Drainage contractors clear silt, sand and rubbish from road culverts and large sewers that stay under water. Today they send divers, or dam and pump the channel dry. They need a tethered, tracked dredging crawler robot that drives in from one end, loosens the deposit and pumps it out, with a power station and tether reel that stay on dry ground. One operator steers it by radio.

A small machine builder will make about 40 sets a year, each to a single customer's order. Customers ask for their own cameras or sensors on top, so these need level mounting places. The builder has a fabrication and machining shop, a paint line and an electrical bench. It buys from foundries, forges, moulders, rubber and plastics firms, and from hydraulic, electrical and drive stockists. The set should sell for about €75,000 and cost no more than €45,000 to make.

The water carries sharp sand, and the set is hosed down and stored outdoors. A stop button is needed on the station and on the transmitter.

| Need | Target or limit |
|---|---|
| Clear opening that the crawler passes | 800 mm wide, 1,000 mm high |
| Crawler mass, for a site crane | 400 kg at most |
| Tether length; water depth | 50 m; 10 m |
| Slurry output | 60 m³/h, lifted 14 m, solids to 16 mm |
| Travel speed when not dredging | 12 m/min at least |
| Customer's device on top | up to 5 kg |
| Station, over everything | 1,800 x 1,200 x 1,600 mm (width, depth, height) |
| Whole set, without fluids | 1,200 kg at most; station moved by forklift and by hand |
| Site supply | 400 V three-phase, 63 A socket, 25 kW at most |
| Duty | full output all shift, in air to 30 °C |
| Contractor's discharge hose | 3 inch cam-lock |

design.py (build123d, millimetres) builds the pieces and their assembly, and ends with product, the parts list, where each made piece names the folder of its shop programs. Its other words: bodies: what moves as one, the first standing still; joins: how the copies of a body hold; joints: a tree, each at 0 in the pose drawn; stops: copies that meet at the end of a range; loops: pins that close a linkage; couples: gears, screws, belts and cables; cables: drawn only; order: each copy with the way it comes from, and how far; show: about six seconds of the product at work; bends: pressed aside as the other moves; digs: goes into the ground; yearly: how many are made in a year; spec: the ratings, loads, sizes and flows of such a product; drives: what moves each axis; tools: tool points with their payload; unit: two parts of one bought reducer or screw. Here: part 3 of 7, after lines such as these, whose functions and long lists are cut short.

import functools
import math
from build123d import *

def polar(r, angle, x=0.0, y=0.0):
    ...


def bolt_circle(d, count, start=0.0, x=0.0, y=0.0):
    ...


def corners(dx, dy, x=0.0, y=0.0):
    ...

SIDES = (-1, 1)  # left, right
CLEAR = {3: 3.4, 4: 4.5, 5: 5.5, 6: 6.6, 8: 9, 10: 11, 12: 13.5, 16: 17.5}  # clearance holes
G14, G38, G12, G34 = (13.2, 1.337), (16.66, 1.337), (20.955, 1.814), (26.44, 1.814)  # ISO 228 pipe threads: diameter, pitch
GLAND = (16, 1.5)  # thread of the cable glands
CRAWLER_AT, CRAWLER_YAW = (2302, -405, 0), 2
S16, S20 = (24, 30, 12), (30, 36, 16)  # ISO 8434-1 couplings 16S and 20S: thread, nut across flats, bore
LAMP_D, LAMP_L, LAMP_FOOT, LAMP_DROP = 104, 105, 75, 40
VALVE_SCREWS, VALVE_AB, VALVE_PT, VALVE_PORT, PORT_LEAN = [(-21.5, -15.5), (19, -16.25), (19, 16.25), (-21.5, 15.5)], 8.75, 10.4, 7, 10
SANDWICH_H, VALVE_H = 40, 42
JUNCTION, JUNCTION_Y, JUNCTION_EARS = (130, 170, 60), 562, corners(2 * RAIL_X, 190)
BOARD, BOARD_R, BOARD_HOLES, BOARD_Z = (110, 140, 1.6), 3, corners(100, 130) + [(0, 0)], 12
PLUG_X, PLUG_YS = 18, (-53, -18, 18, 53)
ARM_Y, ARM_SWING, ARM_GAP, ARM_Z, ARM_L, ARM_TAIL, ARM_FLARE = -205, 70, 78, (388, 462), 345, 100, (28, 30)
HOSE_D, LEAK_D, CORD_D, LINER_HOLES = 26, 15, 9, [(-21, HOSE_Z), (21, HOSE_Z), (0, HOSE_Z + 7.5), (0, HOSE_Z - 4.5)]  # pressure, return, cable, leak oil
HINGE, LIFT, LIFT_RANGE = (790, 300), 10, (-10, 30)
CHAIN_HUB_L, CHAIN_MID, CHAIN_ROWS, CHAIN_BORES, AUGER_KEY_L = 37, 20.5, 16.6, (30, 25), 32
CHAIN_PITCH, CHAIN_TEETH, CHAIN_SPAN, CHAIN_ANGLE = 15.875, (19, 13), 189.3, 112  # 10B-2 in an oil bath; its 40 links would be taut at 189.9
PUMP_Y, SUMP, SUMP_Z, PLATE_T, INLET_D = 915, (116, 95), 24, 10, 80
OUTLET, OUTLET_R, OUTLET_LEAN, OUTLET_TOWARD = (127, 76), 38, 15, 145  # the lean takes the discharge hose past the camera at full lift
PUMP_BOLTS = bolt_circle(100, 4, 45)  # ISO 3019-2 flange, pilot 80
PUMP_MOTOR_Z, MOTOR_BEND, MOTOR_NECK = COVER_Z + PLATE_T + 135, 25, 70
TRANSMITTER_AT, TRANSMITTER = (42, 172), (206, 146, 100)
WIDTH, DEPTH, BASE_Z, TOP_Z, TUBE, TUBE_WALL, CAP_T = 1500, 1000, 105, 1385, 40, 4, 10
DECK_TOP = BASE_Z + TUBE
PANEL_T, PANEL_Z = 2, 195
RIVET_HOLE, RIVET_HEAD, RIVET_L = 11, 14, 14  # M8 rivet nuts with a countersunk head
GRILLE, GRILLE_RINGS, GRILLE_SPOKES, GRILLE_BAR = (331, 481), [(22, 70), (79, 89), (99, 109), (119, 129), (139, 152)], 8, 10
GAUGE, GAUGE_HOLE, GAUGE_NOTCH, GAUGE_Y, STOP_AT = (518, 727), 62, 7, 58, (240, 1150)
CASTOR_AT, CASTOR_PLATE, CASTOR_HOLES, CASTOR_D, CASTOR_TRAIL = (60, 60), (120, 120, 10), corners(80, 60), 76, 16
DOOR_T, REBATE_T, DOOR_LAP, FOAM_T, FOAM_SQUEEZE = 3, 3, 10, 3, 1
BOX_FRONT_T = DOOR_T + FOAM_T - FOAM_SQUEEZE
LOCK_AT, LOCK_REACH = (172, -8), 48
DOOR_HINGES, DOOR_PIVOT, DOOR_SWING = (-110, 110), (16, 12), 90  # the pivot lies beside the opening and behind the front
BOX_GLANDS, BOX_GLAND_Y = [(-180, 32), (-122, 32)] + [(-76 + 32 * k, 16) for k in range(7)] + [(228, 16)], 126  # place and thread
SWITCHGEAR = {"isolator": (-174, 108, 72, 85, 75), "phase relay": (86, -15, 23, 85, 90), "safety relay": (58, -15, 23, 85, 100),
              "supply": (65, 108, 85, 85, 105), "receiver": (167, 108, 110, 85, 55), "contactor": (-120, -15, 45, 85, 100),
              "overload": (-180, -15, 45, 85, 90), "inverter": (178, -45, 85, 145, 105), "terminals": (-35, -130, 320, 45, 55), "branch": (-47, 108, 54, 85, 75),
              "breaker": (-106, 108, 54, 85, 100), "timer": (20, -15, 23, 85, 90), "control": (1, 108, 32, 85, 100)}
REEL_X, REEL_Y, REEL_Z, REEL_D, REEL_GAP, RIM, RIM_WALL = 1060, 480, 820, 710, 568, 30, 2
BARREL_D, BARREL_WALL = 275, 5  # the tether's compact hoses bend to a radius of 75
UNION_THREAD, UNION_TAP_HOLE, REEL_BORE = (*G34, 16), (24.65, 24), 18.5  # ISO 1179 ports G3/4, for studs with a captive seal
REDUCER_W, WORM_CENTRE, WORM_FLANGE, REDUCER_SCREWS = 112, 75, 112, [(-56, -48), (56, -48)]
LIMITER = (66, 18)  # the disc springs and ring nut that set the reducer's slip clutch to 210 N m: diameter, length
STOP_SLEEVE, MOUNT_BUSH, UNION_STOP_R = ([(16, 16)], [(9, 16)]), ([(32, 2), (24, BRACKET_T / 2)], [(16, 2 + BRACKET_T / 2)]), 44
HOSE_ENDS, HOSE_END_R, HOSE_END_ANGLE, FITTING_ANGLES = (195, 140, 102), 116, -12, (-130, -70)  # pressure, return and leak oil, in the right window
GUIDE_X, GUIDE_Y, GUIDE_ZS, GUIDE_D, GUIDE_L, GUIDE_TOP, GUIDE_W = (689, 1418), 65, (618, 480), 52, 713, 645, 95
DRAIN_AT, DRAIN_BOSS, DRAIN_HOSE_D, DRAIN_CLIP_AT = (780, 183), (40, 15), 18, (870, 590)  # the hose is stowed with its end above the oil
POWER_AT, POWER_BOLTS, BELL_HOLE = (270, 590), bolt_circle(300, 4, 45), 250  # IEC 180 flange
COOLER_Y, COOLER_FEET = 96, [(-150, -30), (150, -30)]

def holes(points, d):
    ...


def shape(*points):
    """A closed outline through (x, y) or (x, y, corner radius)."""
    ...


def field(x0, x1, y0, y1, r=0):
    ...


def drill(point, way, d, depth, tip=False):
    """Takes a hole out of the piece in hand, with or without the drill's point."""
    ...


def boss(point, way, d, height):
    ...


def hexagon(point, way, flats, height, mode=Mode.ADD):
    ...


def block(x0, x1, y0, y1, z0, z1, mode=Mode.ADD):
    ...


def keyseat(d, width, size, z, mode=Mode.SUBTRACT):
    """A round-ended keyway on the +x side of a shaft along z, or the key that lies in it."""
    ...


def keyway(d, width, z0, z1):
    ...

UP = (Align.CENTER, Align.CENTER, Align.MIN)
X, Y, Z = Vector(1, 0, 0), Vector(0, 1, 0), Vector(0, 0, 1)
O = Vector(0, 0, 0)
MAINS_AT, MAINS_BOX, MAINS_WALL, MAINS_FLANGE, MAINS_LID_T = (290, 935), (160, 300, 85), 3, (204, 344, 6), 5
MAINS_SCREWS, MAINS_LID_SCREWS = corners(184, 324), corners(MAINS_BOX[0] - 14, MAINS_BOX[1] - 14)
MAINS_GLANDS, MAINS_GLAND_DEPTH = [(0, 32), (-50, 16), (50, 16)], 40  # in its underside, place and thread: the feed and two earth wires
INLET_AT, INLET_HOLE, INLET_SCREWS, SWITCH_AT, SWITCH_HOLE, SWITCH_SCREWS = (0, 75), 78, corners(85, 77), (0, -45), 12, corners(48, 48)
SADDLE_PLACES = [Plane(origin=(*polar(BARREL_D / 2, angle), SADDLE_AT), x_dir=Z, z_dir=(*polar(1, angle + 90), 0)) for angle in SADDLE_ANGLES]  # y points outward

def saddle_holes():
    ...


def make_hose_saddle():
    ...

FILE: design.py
def solenoid_valve():
    with BuildPart() as p:
        block(-35, 35, -23, 23, 0, VALVE_H)
        for s in SIDES:
            boss((s * 35, 0, 22), X * s, 43, 56)
            boss((s * 35, 0, 22), X * s, 28, 68)
            block(s * 42, s * 70, -14, 14, 30, 70)  # plug
        for x, y in VALVE_SCREWS:
            drill((x, y, 0), Z, CLEAR[5], VALVE_H)
    return p.part


JUNCTION_GLANDS, JUNCTION_LID = [(s, y, 40) for s in SIDES for y in PLUG_YS], corners(JUNCTION[0] - 12, JUNCTION[1] - 12)


def junction_box():
    w, l, h = JUNCTION
    with BuildPart() as p:
        extrude(field(-w / 2, w / 2, -l / 2, l / 2, 5), h)
        extrude(field(-55, 55, -103, 103, 5), 4)
        block(3 - w / 2, w / 2 - 3, 3 - l / 2, l / 2 - 3, 3, h, Mode.SUBTRACT)
        for places, d, top, thread in ((JUNCTION_LID, 10, h, 4), (BOARD_HOLES, 7, BOARD_Z, 3)):
            for x, y in places:
                boss((x, y, 0), Z, d, top)
                drill((x, y, top), -Z, thread, 9)
        for x, y in JUNCTION_EARS:
            drill((x, y, 0), Z, CLEAR[6], 4)
        for s, y, z in JUNCTION_GLANDS:
            drill((s * w / 2, y, z), -X * s, 16, 3)
    return p.part


def junction_lid():
    with BuildPart() as p:
        with BuildSketch():
            RectangleRounded(*JUNCTION[:2], 5)
            holes(JUNCTION_LID, CLEAR[4])
        extrude(amount=4)
    return p.part


def water_probe():
    with BuildPart() as p:
        extrude(field(-20, 20, -12, 12, 3), 14)
    return p.part


def lamp_housing():
    """It looks along +z from z = 0, and stands on a tapped foot."""
    r = LAMP_D / 2
    with BuildPart() as p:
        revolve(Plane.XZ * shape((0, -10), (r - 14, -10), (r - 12, 0), (r, 0, 3), (r, -20), (r - 5, -20), (r - 5, -40, 4), (36, -55, 4), (30, 4 - LAMP_L, 5),
                                 (22, 4 - LAMP_L), (22, -LAMP_L, 1), (18, -LAMP_L), (18, 2 - LAMP_L), (0, 2 - LAMP_L)), Axis.Z)
        for x, y in bolt_circle(LAMP_D - 19, 8, 22.5):  # the screws of its back
            boss((x, y, -38), -Z, 7, 13)
            hexagon((x, y, -51), Z, 3, 2, Mode.SUBTRACT)
        boss((0, -LAMP_DROP, -LAMP_FOOT), Y, 22, 12)
        drill((0, -LAMP_DROP, -LAMP_FOOT), Y, 8, 14)
        for x, y in bolt_circle(LAMP_D - 12, 6, 30):
            drill((x, y, 0), -Z, 5, 2)
    return p.part


def lamp_glass(lenses):
    with BuildPart() as p:
        boss(Z * -10, Z, LAMP_D - 28.2, 3)
        for x, y, d in lenses:
            with Locations((x, y, -7)):
                Cone(d / 2, d / 2 - 3, 3, align=UP)
    return p.part


def transmitter_case():
    w, l, h = TRANSMITTER
    with BuildPart() as p:
        for z, less_w, less_l in ((3, 44, 34), (0.55 * h, 12, 10)):
            with BuildSketch(Plane.XY.offset(z)):
                RectangleRounded(w - less_w, l - less_l, 14)
        loft(ruled=True)
        with BuildSketch(Plane.XY.offset(0.55 * h)):
            RectangleRounded(w, l, 14)
        extrude(amount=0.45 * h)
        with BuildSketch(Plane.XY.offset(0.55 * h)):
            RectangleRounded(w + 4, l + 4, 16)
        extrude(amount=5)  # the rib at its seam
        for x, y in corners(w - 70, l - 60):  # feet
            boss((x, y, 0), Z, 16, 4)
        for s in SIDES:  # a recess in each side
            extrude(Plane.YZ.offset(s * w / 2) * field(-48, 25, 0.66 * h, 0.93 * h, 5), 4, both=True, mode=Mode.SUBTRACT)
    return p.part


GUARD_BARS = [(-62, 30), (60, 58)]


def transmitter_cheek():
    half = TRANSMITTER[1] / 2
    with BuildPart() as p:
        with BuildSketch(Plane.YZ):
            add(shape((-half, 0), (half, 0), (half, 70, 12), (10, 72, 70), (-half, 40, 12)))
            add(shape((20 - half, 10, 4), (half - 22, 10, 4), (half - 22, 52, 6), (10, 54, 50), (20 - half, 28, 4)), mode=Mode.SUBTRACT)
        extrude(amount=7, both=True)
    return p.part


def transmitter_panel():
    """The fascia with two sticks, a row of switches and the stop button."""
    w, l, _ = TRANSMITTER
    with BuildPart() as p:
        extrude(field(16 - w / 2, w / 2 - 16, 4 - l / 2, l / 2 - 4, 6), 4)
        for s in SIDES:
            with Locations((s * 48, 20, 4)):
                Cone(24, 7, 22, align=UP)
            boss((s * 48, 20, 24), Z, 30, 22)
        boss((0, 25, 4), Z, 26, 20)
        for k in range(6):
            boss((26 * (k - 2.5), -45, 4), Z, 11, 12)
    return p.part


# The neck strap: points on its middle line, and the way that its width lies there
STRAP = [((6, 95, 585), (1, 0, 0)), ((26, 88, 566), (1, 0, 0.4)), ((88, 45, 524), (1, 0.3, 0.6)), ((124, -20, 514), (1, 0, 0.3)), ((100, -110, 531), (1, 0, 0)),
         ((96, -190, 526), (1, 0, 0)), ((104, -196, 462), (1, 0, 0.2)), ((150, -196, 412), (0.5, 0, 1)), ((218, -186, 402), (0, 0.1, 1)), ((228, -130, 440), (0, -0.8, 0.6)),
         ((222, -70, 492), (-1, -0.5, 0)), ((196, -12, 500), (-1, -0.4, 0)), ((146, 50, 516), (-1, -0.4, 0)), ((112, 88, 560), (-1, 0, 0)), ((104, 95, 585), (-1, 0, 0))]


def neck_strap():
    line, sections = [Vector(*point) for point, _ in STRAP], []
    for k, (_, across) in enumerate(STRAP):
        way = ((line[min(k + 1, len(line) - 1)] - line[k]).normalized() if k < len(line) - 1 else O) + ((line[k] - line[k - 1]).normalized() if k else O)
        wide = Vector(*across).normalized()
        thick = way.cross(wide).normalized()
        sections.append(Wire.make_polygon([line[k] + wide * (19 * i) + thick * (0.75 * j) for i, j in ((-1, -1), (1, -1), (1, 1), (-1, 1))]))
    with BuildPart() as p:
        add(Solid.make_loft(sections, ruled=True))
        for point in (line[0], line[-1]):  # its two clips on the case
            block(point.X - 20, point.X + 20, point.Y - 3, TRANSMITTER_AT[1] - TRANSMITTER[1] / 2, point.Z - 6, point.Z + 4)
    return p.part


def chain_radius(teeth):
    return CHAIN_PITCH / 2 / math.sin(math.pi / teeth)


def chain_sprocket(teeth, bore):
    """The hub stands on z = 0; its set screw, between the rows, bears on the key."""
    r = chain_radius(teeth)
    with BuildPart() as p:
        with BuildSketch(*[Plane.XY.offset(CHAIN_MID + s * CHAIN_ROWS / 2) for s in SIDES]):
            Circle(r + 3.5)
            holes(bolt_circle(2 * r, teeth), 10.4)
        extrude(amount=4.5, both=True)
        boss(O, Z, bore + 19, CHAIN_HUB_L)
        drill(O, Z, bore, CHAIN_HUB_L)
        keyway(bore, 8, 0, CHAIN_HUB_L)
        drill(Z * CHAIN_MID, X, 6, r)
    return p.part


def roller_chain():
    r1, r2 = [chain_radius(n) for n in CHAIN_TEETH]
    lean = 90 - math.degrees(math.asin((r1 - r2) / CHAIN_SPAN))

    def loop(out):
        with BuildSketch() as s:
            with BuildLine():
                a, b = CenterArc((0, 0), r1 + out, lean, 360 - 2 * lean), CenterArc((CHAIN_SPAN, 0), r2 + out, -lean, 2 * lean)
                Line(a @ 1, b @ 0)
                Line(b @ 1, a @ 0)
            make_face()
        return s.sketch

    with BuildPart() as p:
        extrude(loop(7.3) - loop(-7.3), CHAIN_ROWS, both=True)
        for s in SIDES:
            extrude(Pos(0, 0, s * CHAIN_ROWS / 2) * (loop(3.5) - loop(-8)), 4.8, both=True, mode=Mode.SUBTRACT)
    return p.part

def quick_coupling():
    with BuildPart() as p:
        hexagon(O, Z, 28, 30)
        boss(O, Z, 26, 62)
        drill(O, Z, 14, 62)
    return p.part


def dust_cap():
    with BuildPart() as p:
        revolve(Plane.XZ * shape((0, -20), (13.5, -20, 6), (13.5, 0), (7, 0), (7, 12), (0, 12)), Axis.Z)
    return p.part


OUTLET_TILT = Rot(0, 0, OUTLET_TOWARD) * Rot(0, OUTLET_LEAN, 0)


def camlock():
    """Its weld end is mitred."""
    with BuildPart() as p:
        section = Plane.XZ * shape((OUTLET_R, -15), (44.5, -15), (44.5, 50), (46, 52), (46, 70), (40.5, 80, 8), (46, 90), (46, 100, 2), (OUTLET_R, 100))
        revolve(OUTLET_TILT * section, Axis.Z.located(OUTLET_TILT))
        split(bisect_by=Plane.XY)
    return p.part


def seal_rotor():
    with BuildPart() as p:
        revolve(Plane.XZ * shape((12.5, 0), (17, 0), (17, 20), (20, 20), (20, 29), (12.5, 29)), Axis.Z)
    return p.part


MOTOR_HEAD = Pos(0, 0, MOTOR_NECK) * Rot(0, 0, -25) * Rot(0, MOTOR_BEND, 0) * Pos(0, 0, 88)  # the end face of the bent barrel
PUMP_MOTOR_PORTS = [Location(port, turn) for port, turn in zip(bolt_circle(53, 3, 225), (215, -25, 215))]  # supply, return, case drain
ELBOW_HEIGHTS = (54, 54, 94)


def piston_motor():
    with BuildPart() as p:
        extrude(field(-47.5, 47.5, -47.5, 47.5, 10), 14)
        boss(O, -Z, 80, 7)
        with BuildLine(mode=Mode.PRIVATE) as neck:
            FilletPolyline(Z * 14, Z * MOTOR_NECK, (MOTOR_HEAD * Pos(0, 0, -66)).position, radius=80)
        sweep(Face(Wire.make_circle(36, Plane.XY.offset(14))), neck.wire())
        with Locations(MOTOR_HEAD):
            with Locations((0, 0, -68)):
                Cone(37, 43, 20, align=UP)
            with Locations((0, 0, -48)):
                Cylinder(43, 20, align=UP)
            with Locations((0, 0, -28)):
                Box(80, 80, 28, align=UP)
            for port in PUMP_MOTOR_PORTS:
                with Locations(port * Pos(0, 0, -16)):
                    Cylinder(G12[0] / 2, 16, align=UP, mode=Mode.SUBTRACT)
        drill(Z * -7, Z, 25.1, 57)
        for x, y in PUMP_BOLTS:
            drill((x, y, 0), Z, CLEAR[8], 14)
    return p.part


def piston_motor_shaft():
    with BuildPart() as p:
        boss(Z * -8.8, Z, 25, 58.6)
        boss(O, -Z, 20, 34)
        keyseat(20, 6, 22, -22, Mode.ADD)
    return p.part


# ---- Units bought for the station
CASTOR_H = BASE_Z - CASTOR_PLATE[2]
CASTOR_AXLE = (-CASTOR_TRAIL, 0, CASTOR_D / 2 - CASTOR_H)


def castor_fork():
    x, _, z = CASTOR_AXLE
    with BuildPart() as p:
        extrude(field(-50, 50, -42.5, 42.5, 8), 4, dir=-Z)
        boss(O, -Z, 62, 14)
        extrude(Plane.XZ * shape((28, -13), (28, -30, 10), (x + 12, z - 14, 12), (x - 16, z - 14, 12), (-28, -13)), 24, both=True)
        extrude(Plane.XZ * shape((-26, -14), (-62, -30), (-88, -44), (-86, -49), (-56, -38), (-26, -20)), 16, both=True)  # brake pedal
        with Locations((x, 0, z)):
            Cylinder(CASTOR_D / 2 + 3, 41, rotation=(90, 0, 0), mode=Mode.SUBTRACT)
        boss((x, -28, z), Y, 12, 56)
        for u, v in CASTOR_HOLES:
            drill((u, v, 0), -Z, CLEAR[8], 4)
    return p.part


def castor_wheel():
    with BuildPart() as p:
        revolve(Plane.XZ * shape((6.05, -20), (16, -20), (18, -16), (28, -16), (30, -19), (CASTOR_D / 2, -19, 4), (CASTOR_D / 2, 19, 4), (30, 19), (28, 16), (18, 16), (16, 20), (6.05, 20)), Axis.Z)
    return p.part


def reducer_case():
    """Its output lies along x from x = 0 to -REDUCER_W, its worm along y above it."""
    mid = -REDUCER_W / 2
    with BuildPart() as p:
        extrude(Plane.YZ * shape((-86, -86, 8), (86, -86, 8), (86, 86, 80), (-86, 86, 80)), REDUCER_W, dir=-X)
        boss((mid, -WORM_FLANGE, WORM_CENTRE), Y, 66, WORM_FLANGE + 86)
        boss((mid, -WORM_FLANGE, WORM_CENTRE), Y, 105, 9)
        drill((mid, -WORM_FLANGE, WORM_CENTRE), Y, 70, 3)
        drill((mid, -WORM_FLANGE, WORM_CENTRE), Y, 40.1, WORM_FLANGE + 70.5)
        drill(O, -X, 50.1, REDUCER_W)
        drill(X * (mid + 16.3), -X, 113, 32.6)
        for u, v in bolt_circle(85, 4, 45):
            drill((mid + u, -WORM_FLANGE, WORM_CENTRE + v), Y, CLEAR[6], 9)
            drill((mid + u, 9 - WORM_FLANGE, WORM_CENTRE + v), Y, 18, 45)
        for y, z in REDUCER_SCREWS:
            drill((0, y, z), -X, 8, 16)
        drill((-REDUCER_W, -UNION_STOP_R, 0), X, 8, 16)
    return p.part


def reducer_wheel():
    size = REDUCER_W + LIMITER[1] + 2
    with BuildPart() as p:
        boss(Z * 0.5, Z, 50, size - 0.5)
        boss(Z * (REDUCER_W / 2 - 16), Z, 109.6, 32)
        drill(O, Z, 35, size)
        keyway(35, 10, 0, size)
    return p.part


def limiter_nut():
    """On its disc springs, with notches for a hook spanner."""
    d, size = LIMITER
    with BuildPart() as p:
        revolve(Plane.XZ * shape((25, 0), (d / 2 - 4, 0), (d / 2, 3.5), (d / 2 - 4, 7), (d / 2, 7), (d / 2, size), (25, size)), Axis.Z)
        with PolarLocations(d / 2, 4):
            with Locations(Z * 7):
                Box(5, 6, size, align=UP, mode=Mode.SUBTRACT)
    return p.part


def reducer_worm():
    with BuildPart() as p:
        boss(Z * 3, Z, 40, WORM_FLANGE + 67)
        drill(O, Z, 14, 32)
        block(-2.5, 2.5, 0, 9.3, 0, 32, Mode.SUBTRACT)
    return p.part


UNION_PORT, UNION_LEAK, LEAK_TUBE = (42, 36), (69, 34), 8  # ports: along the housing, and out from its axis; the centre tube


def union_housing(slip_ring):
    """It runs on its rotor's bearings. Behind its main port lies a slip ring, or the port of a second passage for the leak oil."""
    with BuildPart() as p:
        with BuildSketch(Plane.XY.offset(9)):
            add(field(0, UNION_STOP_R + 10, -16, 16, 4))
            with Locations((UNION_STOP_R + 10, 0)):
                SlotCenterToCenter(22, STOP_SLEEVE[0][0][0] + 0.4, mode=Mode.SUBTRACT)
        extrude(amount=5)
        boss(Z * 9, Z, 50, 71)
        hexagon(Z * 18, Z, 52, 10)
        boss(Z * UNION_PORT[0], X, 25, UNION_PORT[1])
        if slip_ring:
            boss(Z * 62, Z, 70, 52)
            drill(O, Z, 10, 114)
        else:
            boss(Z * UNION_LEAK[0], X, 18, UNION_LEAK[1])
            drill(Z * UNION_LEAK[0], X, 9, UNION_LEAK[1])
            drill(O, Z, LEAK_TUBE + 0.2, UNION_LEAK[0] + 6)
        drill(O, Z, 28.1, 56)
        drill(Z * 13.9, Z, 42.1, 12.2)
        drill(Z * UNION_PORT[0], X, 17, UNION_PORT[1])
    return p.part


def union_rotor():
    with BuildPart() as p:
        boss(O, -Z, UNION_THREAD[0], UNION_THREAD[2])
        hexagon(O, Z, 32, 8)
        boss(O, Z, 28, 30)
        boss(Z * 14, Z, 42, 12)  # the ball bearing that carries the housing
        drill(Z * 30, -Z, 16, 50)
    return p.part


REEL_MOUTH, REEL_CORD = (36, 0, 38), (0, 0, 76)


def reel_fitting(core):
    """With a pressure-tight gland, where the cable or the centre tube leaves the oil."""
    with BuildPart() as p:
        boss(O, -Z, UNION_THREAD[0], UNION_THREAD[2])
        hexagon(O, Z, 32, 10)
        boss(O, Z, 26, REEL_MOUTH[2] + 14)
        boss(REEL_MOUTH, -X, 24, REEL_MOUTH[0])
        hexagon(REEL_CORD, -Z, 22, 26)
        drill(REEL_CORD, -Z, core + 0.2, 40)
        drill(Z * -UNION_THREAD[2], Z, 16, UNION_THREAD[2] + REEL_MOUTH[2] + 10)
        drill(REEL_MOUTH, -X, 17, REEL_MOUTH[0])
    return p.part


def guide_shell():
    with BuildPart() as p:
        revolve(Plane.XZ * shape((7.55, 0), (GUIDE_D / 2, 0, 3), (GUIDE_D / 2, GUIDE_L, 3), (7.55, GUIDE_L), (7.55, GUIDE_L - 15), (GUIDE_D / 2 - 2, GUIDE_L - 15), (GUIDE_D / 2 - 2, 15), (7.55, 15)), Axis.Z)
    return p.part


def guide_axle():
    size = GUIDE_X[1] - GUIDE_X[0]
    with BuildPart() as p:
        boss(O, Z, 15, size)
        for z, way in ((0, Z), (size, -Z)):
            boss(Z * z, way, 22, (size - GUIDE_L) / 2 - 0.3)
            drill(Z * z, way, 8, 18)
    return p.part


COIL_TURNS = [212, 226, 238, 246, 253, 255, 250, 240, 236, 240, 233, 227, 222, 218, 220, 214, 216, 200, 174, 148]  # radius of each outer turn
LOOSE_TURNS = [(-140, 250, 14, 4), (-115, 250, 16, 4), (-8, 250, 26, -5), (17, 250, 26, -5), (165, 216, 18, 6), (190, 214, 18, 6)]  # place, radius, lift, tilt


def tether_coil():
    step, start = HOSE_D - 0.5, -REEL_GAP / 2 + HOSE_D / 2 + 0.5
    turns, inner = [(r, start + k * step) for k, r in enumerate(COIL_TURNS)], BARREL_D / 2 - 1  # wound on under tension, its cover presses on the barrel
    saddles = [place.location * make_hose_saddle() for place in SADDLE_PLACES]
    with BuildPart() as p:
        with BuildSketch(Plane.XZ):
            add(shape((inner, turns[0][1] - 11), (turns[0][0], turns[0][1] - 11), *turns, (inner, turns[-1][1])))
            with Locations(*turns):
                Circle(HOSE_D / 2)
            add(field(0, inner, -REEL_GAP / 2, REEL_GAP / 2), mode=Mode.SUBTRACT)
        revolve(axis=Axis.Z)
        for z, r, lift, tilt in LOOSE_TURNS:
            with Locations(Pos(0, lift, z) * Rot(tilt, 0, -90)):
                Torus(r, HOSE_D / 2 - 1)
        for z, d, flats in zip(HOSE_ENDS, (HOSE_D, HOSE_D, LEAK_D), (S20[1], S20[1], 22)):
            start, way = (*polar(HOSE_END_R, HOSE_END_ANGLE), z), Vector(*polar(1, HOSE_END_ANGLE + 90))
            boss(start, way, d, 100)
            hexagon(start, way, flats, 20)
        add(saddles, mode=Mode.SUBTRACT)
        for point, way in saddle_holes():
            drill(point + way * 2, -way, 12, 10)
    return p.part


def main_motor():
    """IEC 180L, flange on z = 0, shaft down."""
    with BuildPart() as p:
        boss(O, Z, 350, 15)
        boss(O, -Z, BELL_HOLE, 5)
        boss(O, Z, 230, 85)
        with BuildSketch(Plane.XY.offset(85)):
            Circle(150)
            with PolarLocations(160, 28):
                Rectangle(32, 5)
        extrude(amount=390)
        revolve(Plane.XZ * shape((0, 475), (177, 475), (177, 600, 35), (0, 600)), Axis.Z)
        block(-85, 85, -255, -120, 160, 330)
        drill(Z * -5, Z, 55.1, 440)
        drill(Z * 129.7, Z, 161, 260.6)
        for x, y in POWER_BOLTS:
            drill((x, y, 0), Z, 18.5, 15)
    return p.part


def keyed_shaft(d, width, out, inside, core):
    """With its rotor or gear: diameter, start and length."""
    with BuildPart() as p:
        boss(O, -Z, d, out)
        boss(Z * -5, Z, d + 7, inside)
        boss(Z * core[1], Z, core[0], core[2])
        block(0, d / 2 + 3, -width / 2, width / 2, 5 - out, -out / 4)
    return p.part


BELL_FLANGE, BELL_L, PUMP_OUTLET = 16, 176, 175


def bell_housing():
    """The motor's face is z = 0, the pump's -BELL_L."""
    r = BELL_HOLE / 2
    with BuildPart() as p:
        revolve(Plane.XZ * shape((r, 0), (175, 0), (175, -BELL_FLANGE), (r, -BELL_FLANGE), (r, -35), (92, -BELL_L), (50.8, -BELL_L), (50.8, 18 - BELL_L), (86, 18 - BELL_L), (r - 9, -35), (r - 9, -6), (r, -6)), Axis.Z)
        for x, y in POWER_BOLTS:
            drill((x, y, 0), -Z, 18.5, BELL_FLANGE)
        for s in SIDES:
            drill((s * 73, 0, -BELL_L), Z, 12, 18)
    return p.part


def jaw_coupling():
    with BuildPart() as p:
        boss(Z * -45, -Z, 95, 115)
        drill(Z * -45, -Z, 48, 65.2)
        block(0, 27.3, -7, 7, -45, -110, Mode.SUBTRACT)
        drill(Z * -160, Z, 22, 34.2)
        block(0, 14.3, -3, 3, -160, -126, Mode.SUBTRACT)
    return p.part


def piston_pump():
    """SAE B flange on z = 0; its compensator stands beside it, and its suction strainer hangs below it. It lies under the oil, into which its case drains."""
    with BuildPart() as p:
        extrude(shape((112, 0, 15), (0, 70, 50), (-112, 0, 15), (0, -70, 50)), 14, dir=-Z)
        boss(O, Z, 101.6, 6)
        extrude(field(-60, 60, -78, 78, 30), 205, dir=-Z)
        block(-22, 22, 70, 118, -95, -200)
        boss(O, -Z, 42, 215)
        boss(Z * -215, -Z, 110, 75)
        boss((0, -60, -PUMP_OUTLET), -Y, 30, 30)
        drill((0, -90, -PUMP_OUTLET), Y, 19, 30)
        drill(Z * 6, -Z, 29.1, 110)
        drill(Z * -39.8, -Z, 56.4, 40.4)
        for s in SIDES:
            drill((s * 73, 0, 0), -Z, CLEAR[12], 14)
    return p.part


RELIEF_TANK_PORT = (-20, -58, 26)


def relief_block():
    """Relief, unloading and check valve; oil comes up through the lid, and what they let off goes to the cooler."""
    with BuildPart() as p:
        extrude(field(-58, 58, -36, 36, 6), 10)
        block(-36, 36, -36, 36, 0, 80)
        boss((0, -36, 58), -Y, 36, 55)
        boss(Z * 80, Z, 36, 45)
        boss((0, 36, 50), Y, 28, 22)
        drill((0, 58, 50), -Y, 17, 58)
        boss(RELIEF_TANK_PORT, Y, 28, 22)
        drill(RELIEF_TANK_PORT, Y, 17, 40)
        drill(O, Z, 19, 58)
        for s in SIDES:
            drill((s * 48, 0, 0), Z, CLEAR[8], 10)
    return p.part


def return_filter():
    with BuildPart() as p:
        extrude(field(-58, 58, -42, 42, 14), 10)
        boss(O, Z, 78, 70)
        boss(O, -Z, 70, 230)
        boss((0, 0, 42), Y, 32, 60)
        drill((0, 60, 42), -Y, 19, 50)
        for s in SIDES:
            drill((s * 48, 0, 0), Z, CLEAR[8], 10)
    return p.part


def lid_fitting(d, high, probe):
    with BuildPart() as p:
        boss(O, -Z, G12[0], 10)
        boss(O, -Z, 14, probe)
        hexagon(O, Z, 27, 12)
        revolve(Plane.XZ * shape((0, 12), (d / 2, 12), (d / 2, high, 6), (0, high)), Axis.Z)
    return p.part


COCK_MOUTH = (62, 0, 21)


def drain_cock():
    """An angle ball cock with a wing handle; its hose leaves along +x."""
    reach, _, high = COCK_MOUTH
    with BuildPart() as p:
        boss(O, -Z, G12[0], 14)
        hexagon(O, Z, 27, 8)
        boss(O, Z, 26, high + 13)
        boss(Z * high, X, 24, 40)
        boss(Z * high, X, DRAIN_HOSE_D + 3, reach)  # the hose's ferrule
        boss((27, 0, high), -Y, 10, 22)
        block(24, 30, -30, -20, high - 15, high + 15)
        drill(Z * -14, Z, 12, high + 20)
        drill(COCK_MOUTH, -X, 12, reach)
    return p.part


COOLER_PORTS, COOLER_BYPASS, COOLER_LEAD = [(s * 150, 25, 202) for s in SIDES], (145, 62, 172), (-38, BOX_GLAND_Y - COOLER_Y, 225)


def oil_cooler():
    """The core's face is y = 0; the fan's shroud and motor stand before it."""
    foot = DECK_TOP + PANEL_T - GRILLE[1]
    with BuildPart() as p:
        block(-190, 190, 0, 50, -190, 190)
        boss(O, -Y, 330, 62)
        drill(O, -Y, 322, 62)
        with BuildSketch(Plane.XZ.offset(58)) as guard:  # finger guard
            for r in range(161, 65, -12):
                Circle(r + 2)
                Circle(r - 1, mode=Mode.SUBTRACT)
            with PolarLocations(0, 3, angular_range=180):
                Rectangle(324, 6)
        extrude(guard.sketch, 4)
        boss(Y * -72, Y, 130, 26)
        boss(Y * -50, Y, 12, 50)
        for x, y in COOLER_FEET:
            block(x - 20, x + 20, 0, 50, foot, -190)
            block(x - 20, x + 20, y - 20, 50, foot, foot + 5)
            drill((x, y, foot), Z, CLEAR[8], 5)
        block(COOLER_LEAD[0] - 35, COOLER_LEAD[0] + 35, 0, 40, 190, COOLER_LEAD[2])  # the fan's terminal box
        drill(COOLER_LEAD, -Z, 8.5, 20)
        for port in COOLER_PORTS:
            boss(port, -Z, 30, 12)
            drill(port, -Z, 19, 30)
        boss(COOLER_BYPASS, -Y, 30, 12)  # a second port in the inlet header
        drill(COOLER_BYPASS, -Y, 19, 50)
    return p.part


def cooler_fan():
    with BuildPart() as p:
        boss(Z * 0.3, Z, 110, 45.4)
        with Locations(*[Rot(0, 0, 72 * k) * Pos(100, 0, 23) * Rot(24, 0, 0) for k in range(5)]):
            Box(104, 76, 2)
        drill(O, Z, 12.1, 46)
    return p.part


def pressure_gauge():
    with BuildPart() as p:
        boss(O, Z, 63, 28)
        boss(O, -Z, G14[0], 14)
        drill(Z * 28, -Z, 57, 2)
    return p.part


GAUGE_TAIL = (0, 0, -30)


def gauge_connector():
    with BuildPart() as p:
        hexagon(O, Z, 22, GAUGE_Y - TUBE)
        boss(GAUGE_TAIL, Z, GLAND[0], -GAUGE_TAIL[2])
        drill(Z * (GAUGE_Y - TUBE), -Z, G14[0], 14)
        drill(GAUGE_TAIL, Z, 4, 40)
    return p.part


def device_body(holder=True):
    with BuildPart() as p:
        boss(O, Z, 30, 10)
        boss(O, -Z, 22, 20)
        if holder:
            block(-15, 15, 0, 33, 0, 3)
        drill(Z * 10, -Z, 23, 6)
    return p.part


def device_cap(d=23, high=11):
    with BuildPart() as p:
        revolve(Plane.XZ * shape((0, 0), (11.5, 0), (11.5, high - 4.5), (d / 2 + 0.5, high - 4.5), (d / 2 + 0.5, high, 3), (0, high)), Axis.Z)
    return p.part


def selector_knob():
    with BuildPart() as p:
        boss(O, Z, 23, 8)
        extrude(Rot(0, 0, 45) * field(-4, 4, -11, 11, 3).moved(Pos(0, 0, 8)), 13, dir=Z)
    return p.part


def contact_block():
    with BuildPart() as p:
        block(-15, 15, -20, 20, 0, 46)
        drill(O, Z, 22, 19)
    return p.part


def legend_plate():
    with BuildPart() as p:
        block(-13, 13, 19, 31, 0, 0.8)
    return p.part


LOCK_BARREL = 14


def door_lock():
    with BuildPart() as p:
        with BuildSketch():
            with Locations((0, 14)):
                SlotOverall(88, 28, rotation=90)
        extrude(amount=8)
        boss(O, -Z, 22, LOCK_BARREL)
        drill(Z * 8, -Z, 13.1, 8 + LOCK_BARREL)
        block(-8, 8, 14, 48, 6, 8, Mode.SUBTRACT)
    return p.part


def lock_tongue():
    """With its spindle. It is cranked to bear behind the rebate, and its flanks are ramps."""
    hub, tip = -LOCK_BARREL - 0.1, -BOX_FRONT_T - REBATE_T
    with BuildPart() as p:
        boss(Z * 6, -Z, 13, 6 - hub)
        block(-1, 1, -4, 4, 2, 6, Mode.SUBTRACT)  # keyhole
        block(-9, 23, -9, 9, hub - 3, hub)
        block(20, 23, -9, 9, hub, tip - 2)
        extrude(Plane.YZ.offset(20) * shape((-9, tip - 3), (9, tip - 3), (9, tip - 2), (3, tip), (-3, tip), (-9, tip - 2)), LOCK_REACH - 20, dir=X)
    return p.part


def panel_nut(d, flats, high):
    with BuildPart() as p:
        hexagon(O, Z, flats, high)
        drill(O, Z, d, high)
    return p.part


LEAF_W, LEAF_T, EAR_T = 32, 4, 8


def hinge_ear():
    """On the back of the rebate, above and below the leaf."""
    seat = BOX_FRONT_T + REBATE_T - DOOR_PIVOT[1]
    with BuildPart() as p:
        block(-3.5, 10, seat, 4, -EAR_T / 2, EAR_T / 2)
        drill(Z * EAR_T, -Z, 3.98, 2 * EAR_T)
    return p.part


def door_pin():
    with BuildPart() as p:
        boss(O, Z, 6.5, 2)
        boss(O, -Z, 4, LEAF_W + 2 * EAR_T)
    return p.part


def hinge_leaf():
    """A gooseneck round the rebate's edge, which it meets when the door is open."""
    back, stop, t = DOOR_T - DOOR_PIVOT[1], DOOR_PIVOT[1] - BOX_FRONT_T - REBATE_T, LEAF_T
    with BuildPart() as p:
        with BuildSketch():
            add(shape((stop, 0), (stop, 31, 2), (32, 31, 2), (32, back), (52, back), (52, back + t), (32 + t, back + t), (32 + t, 31 + t, 2 + t), (stop - t, 31 + t, 2 + t), (stop - t, 0)))
            Circle(3.7)
            holes([(0, 0)], 4.1)
        extrude(amount=LEAF_W / 2, both=True)
    return p.part


CLIP_Z, HOSE_CLIP_Z = 13, 15


def cable_clip(bore=15, high=CLIP_Z):
    """Its ring lies along y."""
    with BuildPart() as p:
        block(-12, 12, -12, 12, 0, 4)
        boss((0, -5, high), Y, bore + 4.5, 10)
        drill((0, -5, high), Y, bore, 10)
    return p.part


def large_gland():
    with BuildPart() as p:
        boss(O, -Z, 32, 9)
        hexagon(O, Z, 36, 8.4)
        revolve(Plane.XZ * shape((0, 8), (17.5, 8), (17.5, 35, 6), (0, 35)), Axis.Z)
        drill(Z * 35, -Z, 21, 44)
    return p.part


def rivet_nut():
    """As set, with its collar folded behind the tube's wall."""
    r, head = RIVET_HOLE / 2, RIVET_HEAD / 2
    with BuildPart() as p:
        revolve(Plane.XZ * shape((4.5, 0), (head, 0), (r, r - head), (r, -TUBE_WALL), (head, -TUBE_WALL), (head, -TUBE_WALL - 2), (r, -TUBE_WALL - 2),
                                 (r, -RIVET_L), (4, -RIVET_L), (4, -TUBE_WALL - 2), (4.5, -TUBE_WALL - 2)), Axis.Z)
    return p.part


def earth_stud():
    with BuildPart() as p:
        boss(O, Z, 12, 1)
        boss(O, Z, 6, 12)
    return p.part


LUG_MOUTH = (22, 0, 4)


def earth_lug():
    with BuildPart() as p:
        boss(Z, Z, 12, 1)
        block(0, 14, -3, 3, 1, 2)
        boss(LUG_MOUTH, -X, 5.6, 10)
        drill(LUG_MOUTH, -X, 4, 8)
        drill(O, Z, 6.4, 3)
    return p.part


def switchgear(name):
    """It stands out along +z from the mounting plate, with an ear above and below."""
    w, h, d = SWITCHGEAR[name][2:]
    with BuildPart() as p:
        block(-w / 2, w / 2, -h / 2, h / 2, 0, 0.65 * d)
        block(-w / 2, w / 2, -h / 4, h / 4, 0, d)
        block(-8, 8, -h / 2 - 11, h / 2 + 11, 0, 4)
        for s in SIDES:
            drill((0, s * (h / 2 + 6), 0), Z, CLEAR[4], 4)
    return p.part


def mains_box():
    """Its flange lies on the panel, at z = 0, and its body behind it."""
    (w, h, deep), rim = MAINS_BOX, MAINS_FLANGE[2]
    with BuildPart() as p:
        with BuildSketch():
            RectangleRounded(*MAINS_FLANGE[:2], 8)
            holes(MAINS_SCREWS, CLEAR[6])
        extrude(amount=rim)
        with BuildSketch():
            RectangleRounded(w, h, 5)
        extrude(amount=-deep)
        block(MAINS_WALL - w / 2, w / 2 - MAINS_WALL, MAINS_WALL - h / 2, h / 2 - MAINS_WALL, MAINS_WALL - deep, rim, Mode.SUBTRACT)
        for x, y in MAINS_LID_SCREWS:
            boss((x, y, rim), -Z, 12, deep + rim)
            drill((x, y, rim), -Z, 5, 13)
        for x, d in MAINS_GLANDS:
            drill((x, -h / 2, -MAINS_GLAND_DEPTH), Y, d + 0.3, MAINS_WALL)
    return p.part


def mains_lid():
    with BuildPart() as p:
        with BuildSketch():
            RectangleRounded(*MAINS_BOX[:2], 5)
            holes(MAINS_LID_SCREWS, CLEAR[5])
            for middle, d, screws, size in ((INLET_AT, INLET_HOLE, INLET_SCREWS, 6), (SWITCH_AT, SWITCH_HOLE, SWITCH_SCREWS, 5)):
                holes([middle], d)
                holes([(middle[0] + u, middle[1] + v) for u, v in screws], CLEAR[size])
        extrude(amount=MAINS_LID_T)
    return p.part


def mains_inlet():
    with BuildPart() as p:
        extrude(field(-55, 55, -53, 53, 8), 8)
        boss(Z * -40, Z, 77, 120)
        drill(Z * 80, -Z, 70, 67)
        for x, y in bolt_circle(36.5, 5, 270):  # pins
            boss((x, y, 8), Z, 8, 60)
        for x, y in INLET_SCREWS:
            drill((x, y, 0), Z, CLEAR[6], 8)
    return p.part


SWITCH_BODY = (64, 72, 60)


def main_switch():
    with BuildPart() as p:
        Box(*SWITCH_BODY, align=(Align.CENTER, Align.CENTER, Align.MAX))
        drill(O, -Z, 8, 12)
        for x, y in SWITCH_SCREWS:
            drill((x, y, 0), -Z, 5, 10)
    return p.part


def switch_handle():
    """With its front plate; a padlock goes through its grip."""
    with BuildPart() as p:
        extrude(field(-33, 33, -33, 33, 5), 6)
        boss(O, Z, 48, 16)
        extrude(field(-6, 6, -24, 24, 4), 32)
        boss(O, -Z, 8, MAINS_LID_T + 12)
        drill((-6, 12, 24), X, 8, 12)
        for x, y in SWITCH_SCREWS:
            drill((x, y, 0), Z, CLEAR[5], 6)
    return p.part


def panel_stud(d, high, mouth=0):
    """A socket or an antenna on an M22 stud."""
    with BuildPart() as p:
        revolve(Plane.XZ * shape((0, -16), (11, -16), (11, 0), (d / 2, 0), (d / 2, high, d / 8), (0, high)), Axis.Z)
        if mouth:
            drill(Z * high, -Z, mouth, high)
    return p.part


# ---- Catalogue units
HYDRAULIC_CYLINDER_BORE = 40  # bore
HYDRAULIC_CYLINDER_ROD = 25  # rod diameter
HYDRAULIC_CYLINDER_CLOSED = 325  # from pin to pin, closed
HYDRAULIC_CYLINDER_TUBE = 50  # tube's outside diameter
HYDRAULIC_CYLINDER_PIN = 20  # pin diameter
HYDRAULIC_CYLINDER_EYE = 40  # eye's or fork's outside diameter
HYDRAULIC_CYLINDER_EYE_W = 25  # width of the eye or fork, along the pin
HYDRAULIC_CYLINDER_SLOT = 0  # gap in the fork (0 = an eye)
HYDRAULIC_CYLINDER_NECK = 24.0  # from a pin to the shoulder behind it
HYDRAULIC_CYLINDER_BASE = 18  # thickness of the base
HYDRAULIC_CYLINDER_PISTON = 32  # length of the piston
HYDRAULIC_CYLINDER_GLAND = 65.0  # length of the gland that guides the rod
HYDRAULIC_CYLINDER_PORT = 13.2  # port thread's outside diameter


def hydraulic_cylinder_helper(x, way):
    with BuildPart() as end:  # an eye, or a fork when SLOT isn't 0
        with Locations(Location((x, 0, 0), (90, 0, 0))):
            Cylinder(HYDRAULIC_CYLINDER_EYE / 2, HYDRAULIC_CYLINDER_EYE_W)
        with Locations((x + way * HYDRAULIC_CYLINDER_NECK / 2, 0, 0)):
            Box(HYDRAULIC_CYLINDER_NECK, HYDRAULIC_CYLINDER_EYE_W, HYDRAULIC_CYLINDER_EYE * 0.8)
        with Locations(Location((x, 0, 0), (90, 0, 0))):
            Cylinder(HYDRAULIC_CYLINDER_PIN / 2 + 0.1, HYDRAULIC_CYLINDER_EYE_W, mode=Mode.SUBTRACT)
        if HYDRAULIC_CYLINDER_SLOT:
            with Locations((x, 0, 0)):
                Box(HYDRAULIC_CYLINDER_EYE + 3, HYDRAULIC_CYLINDER_SLOT, HYDRAULIC_CYLINDER_EYE + 3, mode=Mode.SUBTRACT)
    return end.part


def make_hydraulic_cylinder_barrel():
    front = HYDRAULIC_CYLINDER_CLOSED - HYDRAULIC_CYLINDER_NECK - 12
    with BuildPart() as barrel:
        with Locations(Location(((HYDRAULIC_CYLINDER_NECK + front) / 2, 0, 0), (0, 90, 0))):
            Cylinder(HYDRAULIC_CYLINDER_TUBE / 2, front - HYDRAULIC_CYLINDER_NECK)
        chamfer(barrel.edges().filter_by(GeomType.CIRCLE), 2)
        with BuildSketch(Plane.YZ.offset(front - 10)):
            Circle(HYDRAULIC_CYLINDER_TUBE / 2)
            Circle(HYDRAULIC_CYLINDER_TUBE / 2 - 1, mode=Mode.SUBTRACT)
        extrude(amount=1.5, mode=Mode.SUBTRACT)  # the joint of the screwed gland
        for x in (HYDRAULIC_CYLINDER_NECK + HYDRAULIC_CYLINDER_BASE + 4, front - HYDRAULIC_CYLINDER_GLAND):  # oil ports
            with Locations((x, 0, HYDRAULIC_CYLINDER_TUBE / 4 + 5)):
                Cylinder(HYDRAULIC_CYLINDER_PORT / 2 + 4, HYDRAULIC_CYLINDER_TUBE / 2 + 10)
            with Locations((x, 0, HYDRAULIC_CYLINDER_TUBE / 2 + 4)):
                Cylinder(HYDRAULIC_CYLINDER_PORT / 2, 12, mode=Mode.SUBTRACT)
        with Locations(Location(((HYDRAULIC_CYLINDER_NECK + HYDRAULIC_CYLINDER_BASE + front - HYDRAULIC_CYLINDER_GLAND) / 2, 0, 0), (0, 90, 0))):
            Cylinder(HYDRAULIC_CYLINDER_BORE / 2, front - HYDRAULIC_CYLINDER_GLAND - HYDRAULIC_CYLINDER_NECK - HYDRAULIC_CYLINDER_BASE, mode=Mode.SUBTRACT)
        with Locations(Location((front - HYDRAULIC_CYLINDER_GLAND / 2, 0, 0), (0, 90, 0))):
            Cylinder(HYDRAULIC_CYLINDER_ROD / 2 + 0.05, HYDRAULIC_CYLINDER_GLAND + 2, mode=Mode.SUBTRACT)
        add(hydraulic_cylinder_helper(0, 1))
    return barrel.part


def make_hydraulic_cylinder_rod():
    tail = HYDRAULIC_CYLINDER_NECK + HYDRAULIC_CYLINDER_BASE
    with BuildPart() as rod:
        with Locations(Location((tail + HYDRAULIC_CYLINDER_PISTON / 2, 0, 0), (0, 90, 0))):
            Cylinder(HYDRAULIC_CYLINDER_BORE / 2 - 0.05, HYDRAULIC_CYLINDER_PISTON)
        with Locations(Location(((tail + HYDRAULIC_CYLINDER_CLOSED - HYDRAULIC_CYLINDER_NECK + 2) / 2, 0, 0), (0, 90, 0))):
            Cylinder(HYDRAULIC_CYLINDER_ROD / 2, HYDRAULIC_CYLINDER_CLOSED - HYDRAULIC_CYLINDER_NECK + 2 - tail)
        add(hydraulic_cylinder_helper(HYDRAULIC_CYLINDER_CLOSED, -1))
    return rod.part


IEC_MOTOR_P = 105  # flange diameter
IEC_MOTOR_LA = 11  # flange thickness
IEC_MOTOR_BOLTS = 85  # bolt circle M, four holes at 45 degrees
IEC_MOTOR_HOLE = 6  # thread of the holes in B14, clear hole in B5
IEC_MOTOR_N = 70  # spigot diameter j6
IEC_MOTOR_T = 2.5  # spigot height
IEC_MOTOR_NECK = 105  # diameter behind the flange
IEC_MOTOR_D = 14  # shaft diameter
IEC_MOTOR_E = 30  # shaft length from the flange's face
IEC_MOTOR_F = 5  # key width
IEC_MOTOR_GA = 16  # shaft's underside to the key's top
IEC_MOTOR_KEY = 20  # key length
IEC_MOTOR_TAP = 5  # centre thread in the shaft's end
IEC_MOTOR_AC = 138  # housing diameter over the fins
IEC_MOTOR_LB = 213  # length behind the flange's face
IEC_MOTOR_AD = 112  # axis to the top of the terminal box
IEC_MOTOR_BOX = 94  # terminal box width and length


def make_iec_motor_housing():
    front, back = -0.19 * IEC_MOTOR_AC - IEC_MOTOR_LA, -IEC_MOTOR_LB + 0.4 * IEC_MOTOR_AC  # the finned part
    with BuildPart() as housing:
        with BuildSketch(Plane.XY.offset(front)):
            Circle(IEC_MOTOR_AC * 0.44)
            with PolarLocations(IEC_MOTOR_AC * 0.45, 36):
                Rectangle(IEC_MOTOR_AC * 0.1, IEC_MOTOR_AC * 0.018)
            Circle(IEC_MOTOR_AC / 2, mode=Mode.INTERSECT)
        extrude(amount=back - front)
        with Locations((0, 0, front)):
            Cylinder(IEC_MOTOR_AC * 0.48, IEC_MOTOR_AC * 0.12, align=(Align.CENTER, Align.CENTER, Align.MAX))  # front shield
            Cylinder(IEC_MOTOR_NECK / 2, -front, align=(Align.CENTER, Align.CENTER, Align.MIN))
        with Locations((0, 0, -IEC_MOTOR_LA / 2)):
            Cylinder(IEC_MOTOR_P / 2, IEC_MOTOR_LA)
        with Locations((0, 0, IEC_MOTOR_T / 2)):
            Cylinder(IEC_MOTOR_N / 2, IEC_MOTOR_T)
        with PolarLocations(IEC_MOTOR_BOLTS / 2, 4, 45):
            Cylinder(IEC_MOTOR_HOLE / 2, 2 * IEC_MOTOR_LA, mode=Mode.SUBTRACT)
        with Locations((0, IEC_MOTOR_AD - 1, front - IEC_MOTOR_BOX * 0.62)):
            Box(IEC_MOTOR_BOX, IEC_MOTOR_AD - IEC_MOTOR_AC * 0.4, IEC_MOTOR_BOX, align=(Align.CENTER, Align.MAX, Align.CENTER))  # terminal box
        with Locations((0, IEC_MOTOR_AD - 4, front - IEC_MOTOR_BOX * 0.62)):
            Box(IEC_MOTOR_BOX + 4, 8, IEC_MOTOR_BOX + 4)  # its lid
            with GridLocations(IEC_MOTOR_BOX - 10, 0.1, 2, 1):
                with Locations((0, 4, IEC_MOTOR_BOX / 2 - 5), (0, 4, 5 - IEC_MOTOR_BOX / 2)):
                    Box(6, 2, 6, mode=Mode.SUBTRACT)  # screws, sunk
        with Locations(Location((IEC_MOTOR_BOX / 2, (IEC_MOTOR_AD + IEC_MOTOR_AC / 2) / 2 - 4, front - IEC_MOTOR_BOX * 0.62), (0, 90, 0))):
            Cylinder(IEC_MOTOR_AD * 0.08, 6)  # cable entry, plugged
        Cylinder(IEC_MOTOR_D / 2 + 0.1, 3 * IEC_MOTOR_LB, mode=Mode.SUBTRACT)
        drill(Z * -59.8, -Z, 60.6, 70.4)
    return housing.part


def make_iec_motor_cowl():
    with BuildPart() as cowl:
        with Locations((0, 0, -IEC_MOTOR_LB)):
            Cylinder(IEC_MOTOR_AC / 2, IEC_MOTOR_AC * 0.4, align=(Align.CENTER, Align.CENTER, Align.MIN))
        fillet(cowl.edges().group_by(Axis.Z)[0], IEC_MOTOR_AC * 0.05)
        with Locations((0, 0, 3 - IEC_MOTOR_LB)):
            Cylinder(IEC_MOTOR_AC * 0.47, IEC_MOTOR_AC, align=(Align.CENTER, Align.CENTER, Align.MIN), mode=Mode.SUBTRACT)
        with BuildSketch(Plane.XY.offset(-IEC_MOTOR_LB)):
            with Locations(*[place for place in GridLocations(10, 10, 11, 11).local_locations if 15 < place.position.length < 0.38 * IEC_MOTOR_AC]):
                Rectangle(7, 7)
        extrude(amount=4, mode=Mode.SUBTRACT)  # air grille
    return cowl.part


def make_iec_motor_shaft():
    with BuildPart() as shaft:
        with Locations((0, 0, IEC_MOTOR_E)):
            Cylinder(IEC_MOTOR_D / 2, IEC_MOTOR_E + IEC_MOTOR_LB - 0.1 * IEC_MOTOR_AC, align=(Align.CENTER, Align.CENTER, Align.MAX))
        chamfer(shaft.edges().group_by(Axis.Z)[-1], IEC_MOTOR_D * 0.05)
        with Locations((0, IEC_MOTOR_GA - IEC_MOTOR_D / 2, IEC_MOTOR_E / 2)):
            Box(IEC_MOTOR_F, IEC_MOTOR_D / 2, IEC_MOTOR_KEY, align=(Align.CENTER, Align.MAX, Align.CENTER))  # key
        with Locations((0, 0, IEC_MOTOR_E)):
            Cylinder(IEC_MOTOR_TAP / 2, 4 * IEC_MOTOR_TAP, mode=Mode.SUBTRACT)
        with Locations((0, 0, -IEC_MOTOR_LB + 0.2 * IEC_MOTOR_AC)):
            Cylinder(IEC_MOTOR_AC * 0.1, IEC_MOTOR_AC * 0.16)  # fan
            with PolarLocations(IEC_MOTOR_AC * 0.22, 7):
                Box(IEC_MOTOR_AC * 0.28, 3, IEC_MOTOR_AC * 0.16)
        boss(Z * -60, -Z, 60, 70)  # rotor
    return shaft.part


FLANGE_BEARING_UNIT_OVAL_A = 161  # length of the flange
FLANGE_BEARING_UNIT_OVAL_W = 90  # width of the flange
FLANGE_BEARING_UNIT_OVAL_E = 130  # bolt spacing
FLANGE_BEARING_UNIT_OVAL_HOLE = 16  # bolt hole
FLANGE_BEARING_UNIT_OVAL_G = 15  # flange thickness
FLANGE_BEARING_UNIT_OVAL_HUB = 34  # height of the housing
FLANGE_BEARING_UNIT_OVAL_I = 19  # height of the bearing's middle
FLANGE_BEARING_UNIT_OVAL_BORE = 35  # shaft diameter
FLANGE_BEARING_UNIT_OVAL_SEAT = 72  # ball seat of the insert
FLANGE_BEARING_UNIT_OVAL_B = 42.9  # inner ring's length
FLANGE_BEARING_UNIT_OVAL_SHORT = 17.5  # inner ring from the middle to its short end
FLANGE_BEARING_UNIT_OVAL_BO = 20  # insert's outer ring width
FLANGE_BEARING_UNIT_OVAL_RIM = 46.1  # inner ring's outside
FLANGE_BEARING_UNIT_OVAL_GRUB = 8  # two grub screws, 120 degrees apart
FLANGE_BEARING_UNIT_OVAL_KEY = 4  # hexagon key for them
FLANGE_BEARING_UNIT_OVAL_END = 7  # grub screws from the long end

def make_flange_bearing_unit_oval_housing():
    with BuildPart() as housing:
        with BuildSketch():
            Circle(FLANGE_BEARING_UNIT_OVAL_W / 2)
            with Locations((-FLANGE_BEARING_UNIT_OVAL_E / 2, 0), (FLANGE_BEARING_UNIT_OVAL_E / 2, 0)):
                Circle((FLANGE_BEARING_UNIT_OVAL_A - FLANGE_BEARING_UNIT_OVAL_E) / 2)
            make_hull()
        extrude(amount=FLANGE_BEARING_UNIT_OVAL_G)
        fillet(housing.edges().group_by(Axis.Z)[-1], 1.5)
        with Locations((0, 0, FLANGE_BEARING_UNIT_OVAL_G)):
            Cone(FLANGE_BEARING_UNIT_OVAL_W / 2 - 2, 0.46 * FLANGE_BEARING_UNIT_OVAL_W, FLANGE_BEARING_UNIT_OVAL_HUB - FLANGE_BEARING_UNIT_OVAL_G, align=(Align.CENTER, Align.CENTER, Align.MIN))
        with Locations(Pos(0, 0, (FLANGE_BEARING_UNIT_OVAL_G + FLANGE_BEARING_UNIT_OVAL_HUB) / 2 + 1) * Rot(0, 0, -50) * Rot(0, 90, 0)):  # the grease nipple
            Cylinder(3.5, FLANGE_BEARING_UNIT_OVAL_W / 2 + 4, align=(Align.CENTER, Align.CENTER, Align.MIN))
            Cylinder(2.2, FLANGE_BEARING_UNIT_OVAL_W / 2 + 8, align=(Align.CENTER, Align.CENTER, Align.MIN))
        with Locations((0, 0, FLANGE_BEARING_UNIT_OVAL_I)):
            Sphere(FLANGE_BEARING_UNIT_OVAL_SEAT / 2 + 0.05, mode=Mode.SUBTRACT)  # the insert swivels in this seat
        with Locations((0, 0, FLANGE_BEARING_UNIT_OVAL_I / 2)):
            Box(FLANGE_BEARING_UNIT_OVAL_SEAT + 0.1, FLANGE_BEARING_UNIT_OVAL_BO + 0.6, FLANGE_BEARING_UNIT_OVAL_I, mode=Mode.SUBTRACT)  # the insert goes in here, turned on edge
        Cylinder(0.43 * FLANGE_BEARING_UNIT_OVAL_W, 0.7 * FLANGE_BEARING_UNIT_OVAL_G, mode=Mode.SUBTRACT)  # the back is hollow
        with Locations((-FLANGE_BEARING_UNIT_OVAL_E / 2, 0), (FLANGE_BEARING_UNIT_OVAL_E / 2, 0)):
            Cylinder(FLANGE_BEARING_UNIT_OVAL_HOLE / 2, 3 * FLANGE_BEARING_UNIT_OVAL_G, mode=Mode.SUBTRACT)
    return housing.part


def make_flange_bearing_unit_oval_outer_ring():
    with BuildPart() as ring:
        Sphere(FLANGE_BEARING_UNIT_OVAL_SEAT / 2)
        Cylinder(FLANGE_BEARING_UNIT_OVAL_SEAT, FLANGE_BEARING_UNIT_OVAL_BO, mode=Mode.INTERSECT)
        Cylinder(FLANGE_BEARING_UNIT_OVAL_RIM / 2 + 0.05, FLANGE_BEARING_UNIT_OVAL_BO, mode=Mode.SUBTRACT)
        with Locations((0, 0, -FLANGE_BEARING_UNIT_OVAL_BO / 2), (0, 0, FLANGE_BEARING_UNIT_OVAL_BO / 2)):
            Cylinder(0.2 * FLANGE_BEARING_UNIT_OVAL_RIM + 0.3 * FLANGE_BEARING_UNIT_OVAL_SEAT, 2.4, mode=Mode.SUBTRACT)  # the seals lie a little deep
    return Pos(0, 0, FLANGE_BEARING_UNIT_OVAL_I) * ring.part


def make_flange_bearing_unit_oval_inner_ring():
    with BuildPart() as ring:
        Cylinder(FLANGE_BEARING_UNIT_OVAL_RIM / 2, FLANGE_BEARING_UNIT_OVAL_B, align=(Align.CENTER, Align.CENTER, Align.MIN))
        chamfer(ring.edges().filter_by(GeomType.CIRCLE), 0.6)
        Cylinder(FLANGE_BEARING_UNIT_OVAL_BORE / 2, 3 * FLANGE_BEARING_UNIT_OVAL_B, mode=Mode.SUBTRACT)
        for turn in (-100, 20):
            side = Pos(0, 0, FLANGE_BEARING_UNIT_OVAL_B - FLANGE_BEARING_UNIT_OVAL_END) * Rot(0, 0, turn) * Pos(FLANGE_BEARING_UNIT_OVAL_RIM / 2, 0, 0) * Rot(0, 90, 0)
            with Locations(side):
                Cylinder(FLANGE_BEARING_UNIT_OVAL_GRUB / 2, 1.6, mode=Mode.SUBTRACT)  # a grub screw, just under the surface
            with BuildSketch(Plane(side)):
                RegularPolygon(FLANGE_BEARING_UNIT_OVAL_KEY / math.sqrt(3), 6)
            extrude(amount=-3, mode=Mode.SUBTRACT)
    return Pos(0, 0, FLANGE_BEARING_UNIT_OVAL_I - FLANGE_BEARING_UNIT_OVAL_SHORT) * ring.part


EYE_BOLT_D = 10  # thread, major diameter
EYE_BOLT_PITCH = 1.5  # thread pitch
EYE_BOLT_L = 20  # thread length below the collar
EYE_BOLT_COLLAR = 25  # collar diameter
EYE_BOLT_E = 8  # collar height
EYE_BOLT_OUTER = 45  # ring, outer diameter
EYE_BOLT_INNER = 25  # ring, inner diameter
EYE_BOLT_H = 45  # from the seat to the ring's top


def make_eye_bolt_bolt():
    wire = (EYE_BOLT_OUTER - EYE_BOLT_INNER) / 2
    middle = EYE_BOLT_H - EYE_BOLT_OUTER / 2
    with BuildPart() as bolt:
        Cylinder(EYE_BOLT_D / 2, EYE_BOLT_L, align=(Align.CENTER, Align.CENTER, Align.MAX))
        chamfer(bolt.faces().sort_by(Axis.Z)[0].edges(), EYE_BOLT_PITCH * 0.6)
        # the collar rises as a cone into the ring
        Cylinder(EYE_BOLT_COLLAR / 2, 0.45 * EYE_BOLT_E, align=(Align.CENTER, Align.CENTER, Align.MIN))
        with Locations((0, 0, 0.45 * EYE_BOLT_E)):
            Cone(0.49 * EYE_BOLT_COLLAR, 0.28 * wire, 0.55 * EYE_BOLT_E, align=(Align.CENTER, Align.CENTER, Align.MIN))
        with Locations(Location((0, 0, middle), (90, 0, 0))):
            Torus(EYE_BOLT_OUTER / 2 - wire / 2, wire / 2)
    return bolt.part


SHAFT_SEAL_D = 25  # shaft diameter
SHAFT_SEAL_OD = 40  # outer diameter, of the housing's bore
SHAFT_SEAL_W = 7  # width
SHAFT_SEAL_DUST = 1  # dust lips: 0 for type A, 1 for type AS


def make_shaft_seal_seal(d=SHAFT_SEAL_D, outside=SHAFT_SEAL_OD):
    r, h, w = d / 2, (outside - d) / 2, SHAFT_SEAL_W  # h is the room between shaft and housing
    ring = [(0.93, 0), (1, 0.1), (1, 0.9), (0.93, 1), (0.76, 1), (0.72, 0.95), (0.72, 0.28)]
    # the lip touches the shaft at 0.72 of the width: steep (45 deg) on the oil side, shallow (25 deg) on the air side
    lip = [(0.3, 0.28), (0.25, 0.42), (0.3, 0.56), (0.3, 0.76), (0.36, 0.8), (0.36, 0.88), (0.3, 0.95), (0.23, 0.95), (0, 0.72), (0.205, 0.28), (0.22, 0)]
    with BuildPart() as seal:
        with BuildSketch(Plane.XZ):
            with BuildLine():
                Polyline(*[(r + a * h, b * w) for a, b in ring], *[(r + a * w, b * w) for a, b in lip], close=True)
            make_face()
            with Locations((r + 0.34 * w, 0.66 * w)):
                Circle(0.07 * w)  # the garter spring, in its groove, a little to the air side of the edge
            if SHAFT_SEAL_DUST:
                with BuildLine():
                    Polyline(*[(r + a * w, b * w) for a, b in [(0.25, 0.02), (0.25, 0.2), (0, 0.1), (0, 0.04)]], close=True)
                make_face()
        revolve(axis=Axis.Z)
    return seal.part


SCREW_PLUG_D = 20.955  # thread's major diameter
SCREW_PLUG_PITCH = 1.814  # thread pitch
SCREW_PLUG_L = 14  # length under the collar
SCREW_PLUG_COLLAR = 26  # collar diameter
SCREW_PLUG_C = 4  # collar thickness
SCREW_PLUG_S = 10  # hexagon across flats, socket or head
SCREW_PLUG_SOCKET = 7.5  # socket depth, 0 with a hexagon head
SCREW_PLUG_HEAD = 0  # hexagon head's height above the collar, 0 with a socket


def make_screw_plug_plug():
    with BuildPart() as plug:
        Cylinder(SCREW_PLUG_D / 2, SCREW_PLUG_L, align=(Align.CENTER, Align.CENTER, Align.MAX))
        chamfer(plug.edges().group_by(Axis.Z)[0], 0.7 * SCREW_PLUG_PITCH)
        with BuildSketch():  # the undercut where the thread runs out
            Circle(SCREW_PLUG_D / 2 + 1)
            Circle(SCREW_PLUG_D / 2 - 0.8 * SCREW_PLUG_PITCH, mode=Mode.SUBTRACT)
        extrude(amount=-1.5 * SCREW_PLUG_PITCH, mode=Mode.SUBTRACT)
        Cylinder(SCREW_PLUG_COLLAR / 2, SCREW_PLUG_C, align=(Align.CENTER, Align.CENTER, Align.MIN))
        chamfer(plug.edges().group_by(Axis.Z)[-1], 0.5)
        if SCREW_PLUG_HEAD:
            with BuildPart(mode=Mode.PRIVATE) as head:
                with BuildSketch(Plane.XY.offset(SCREW_PLUG_C)):
                    RegularPolygon(SCREW_PLUG_S / 2, 6, major_radius=False)
                extrude(amount=SCREW_PLUG_HEAD)
                with Locations((0, 0, SCREW_PLUG_C)):  # the corners are turned off at 30 degrees
                    Cone(SCREW_PLUG_S * 0.475 + 1.732 * SCREW_PLUG_HEAD, SCREW_PLUG_S * 0.475, SCREW_PLUG_HEAD, align=(Align.CENTER, Align.CENTER, Align.MIN), mode=Mode.INTERSECT)
            add(head.part)
        if SCREW_PLUG_SOCKET:
            with BuildSketch(Plane.XY.offset(SCREW_PLUG_C)):
                RegularPolygon(SCREW_PLUG_S / 2, 6, major_radius=False)
            extrude(amount=-SCREW_PLUG_SOCKET, mode=Mode.SUBTRACT)
    return plug.part


# ---- Where everything stands
def at(point, way, along=None):
    return Plane(origin=point, z_dir=way, x_dir=along).location if along is not None else Plane(origin=point, z_dir=way).location


def side_on(x):
    """For a plate drawn in (y, z), which lies from x onward."""
    return Plane.YZ.offset(x).location


def face_on(y):
    """For a plate drawn in (x, z), which lies from y backward."""
    return Plane.XZ.offset(-y).location


def paired(s, x, t):
    return side_on(x if s > 0 else -x - t)


def out(s, x, y, z):
    """On the left or right, pointing outward."""
    return at((s * x, y, z), X * s, Y)


def spot(place, *point):
    return tuple(round(v, 3) for v in (place * Pos(*point)).position)


def way_of(place, way):
    return [round(v, 5) for v in (place * Pos(way)).position - place.position]


CRAWLER = Location(CRAWLER_AT, (0, 0, CRAWLER_YAW))
HEAD = CRAWLER * Pos(0, *HINGE) * Rot(LIFT, 0, 0) * Pos(0, -HINGE[0], -HINGE[1])
PUMP = HEAD * Pos(0, PUMP_Y, 0)
ARM = CRAWLER * Pos(0, ARM_Y, 0) * Rot(0, 0, 270 - ARM_SWING)
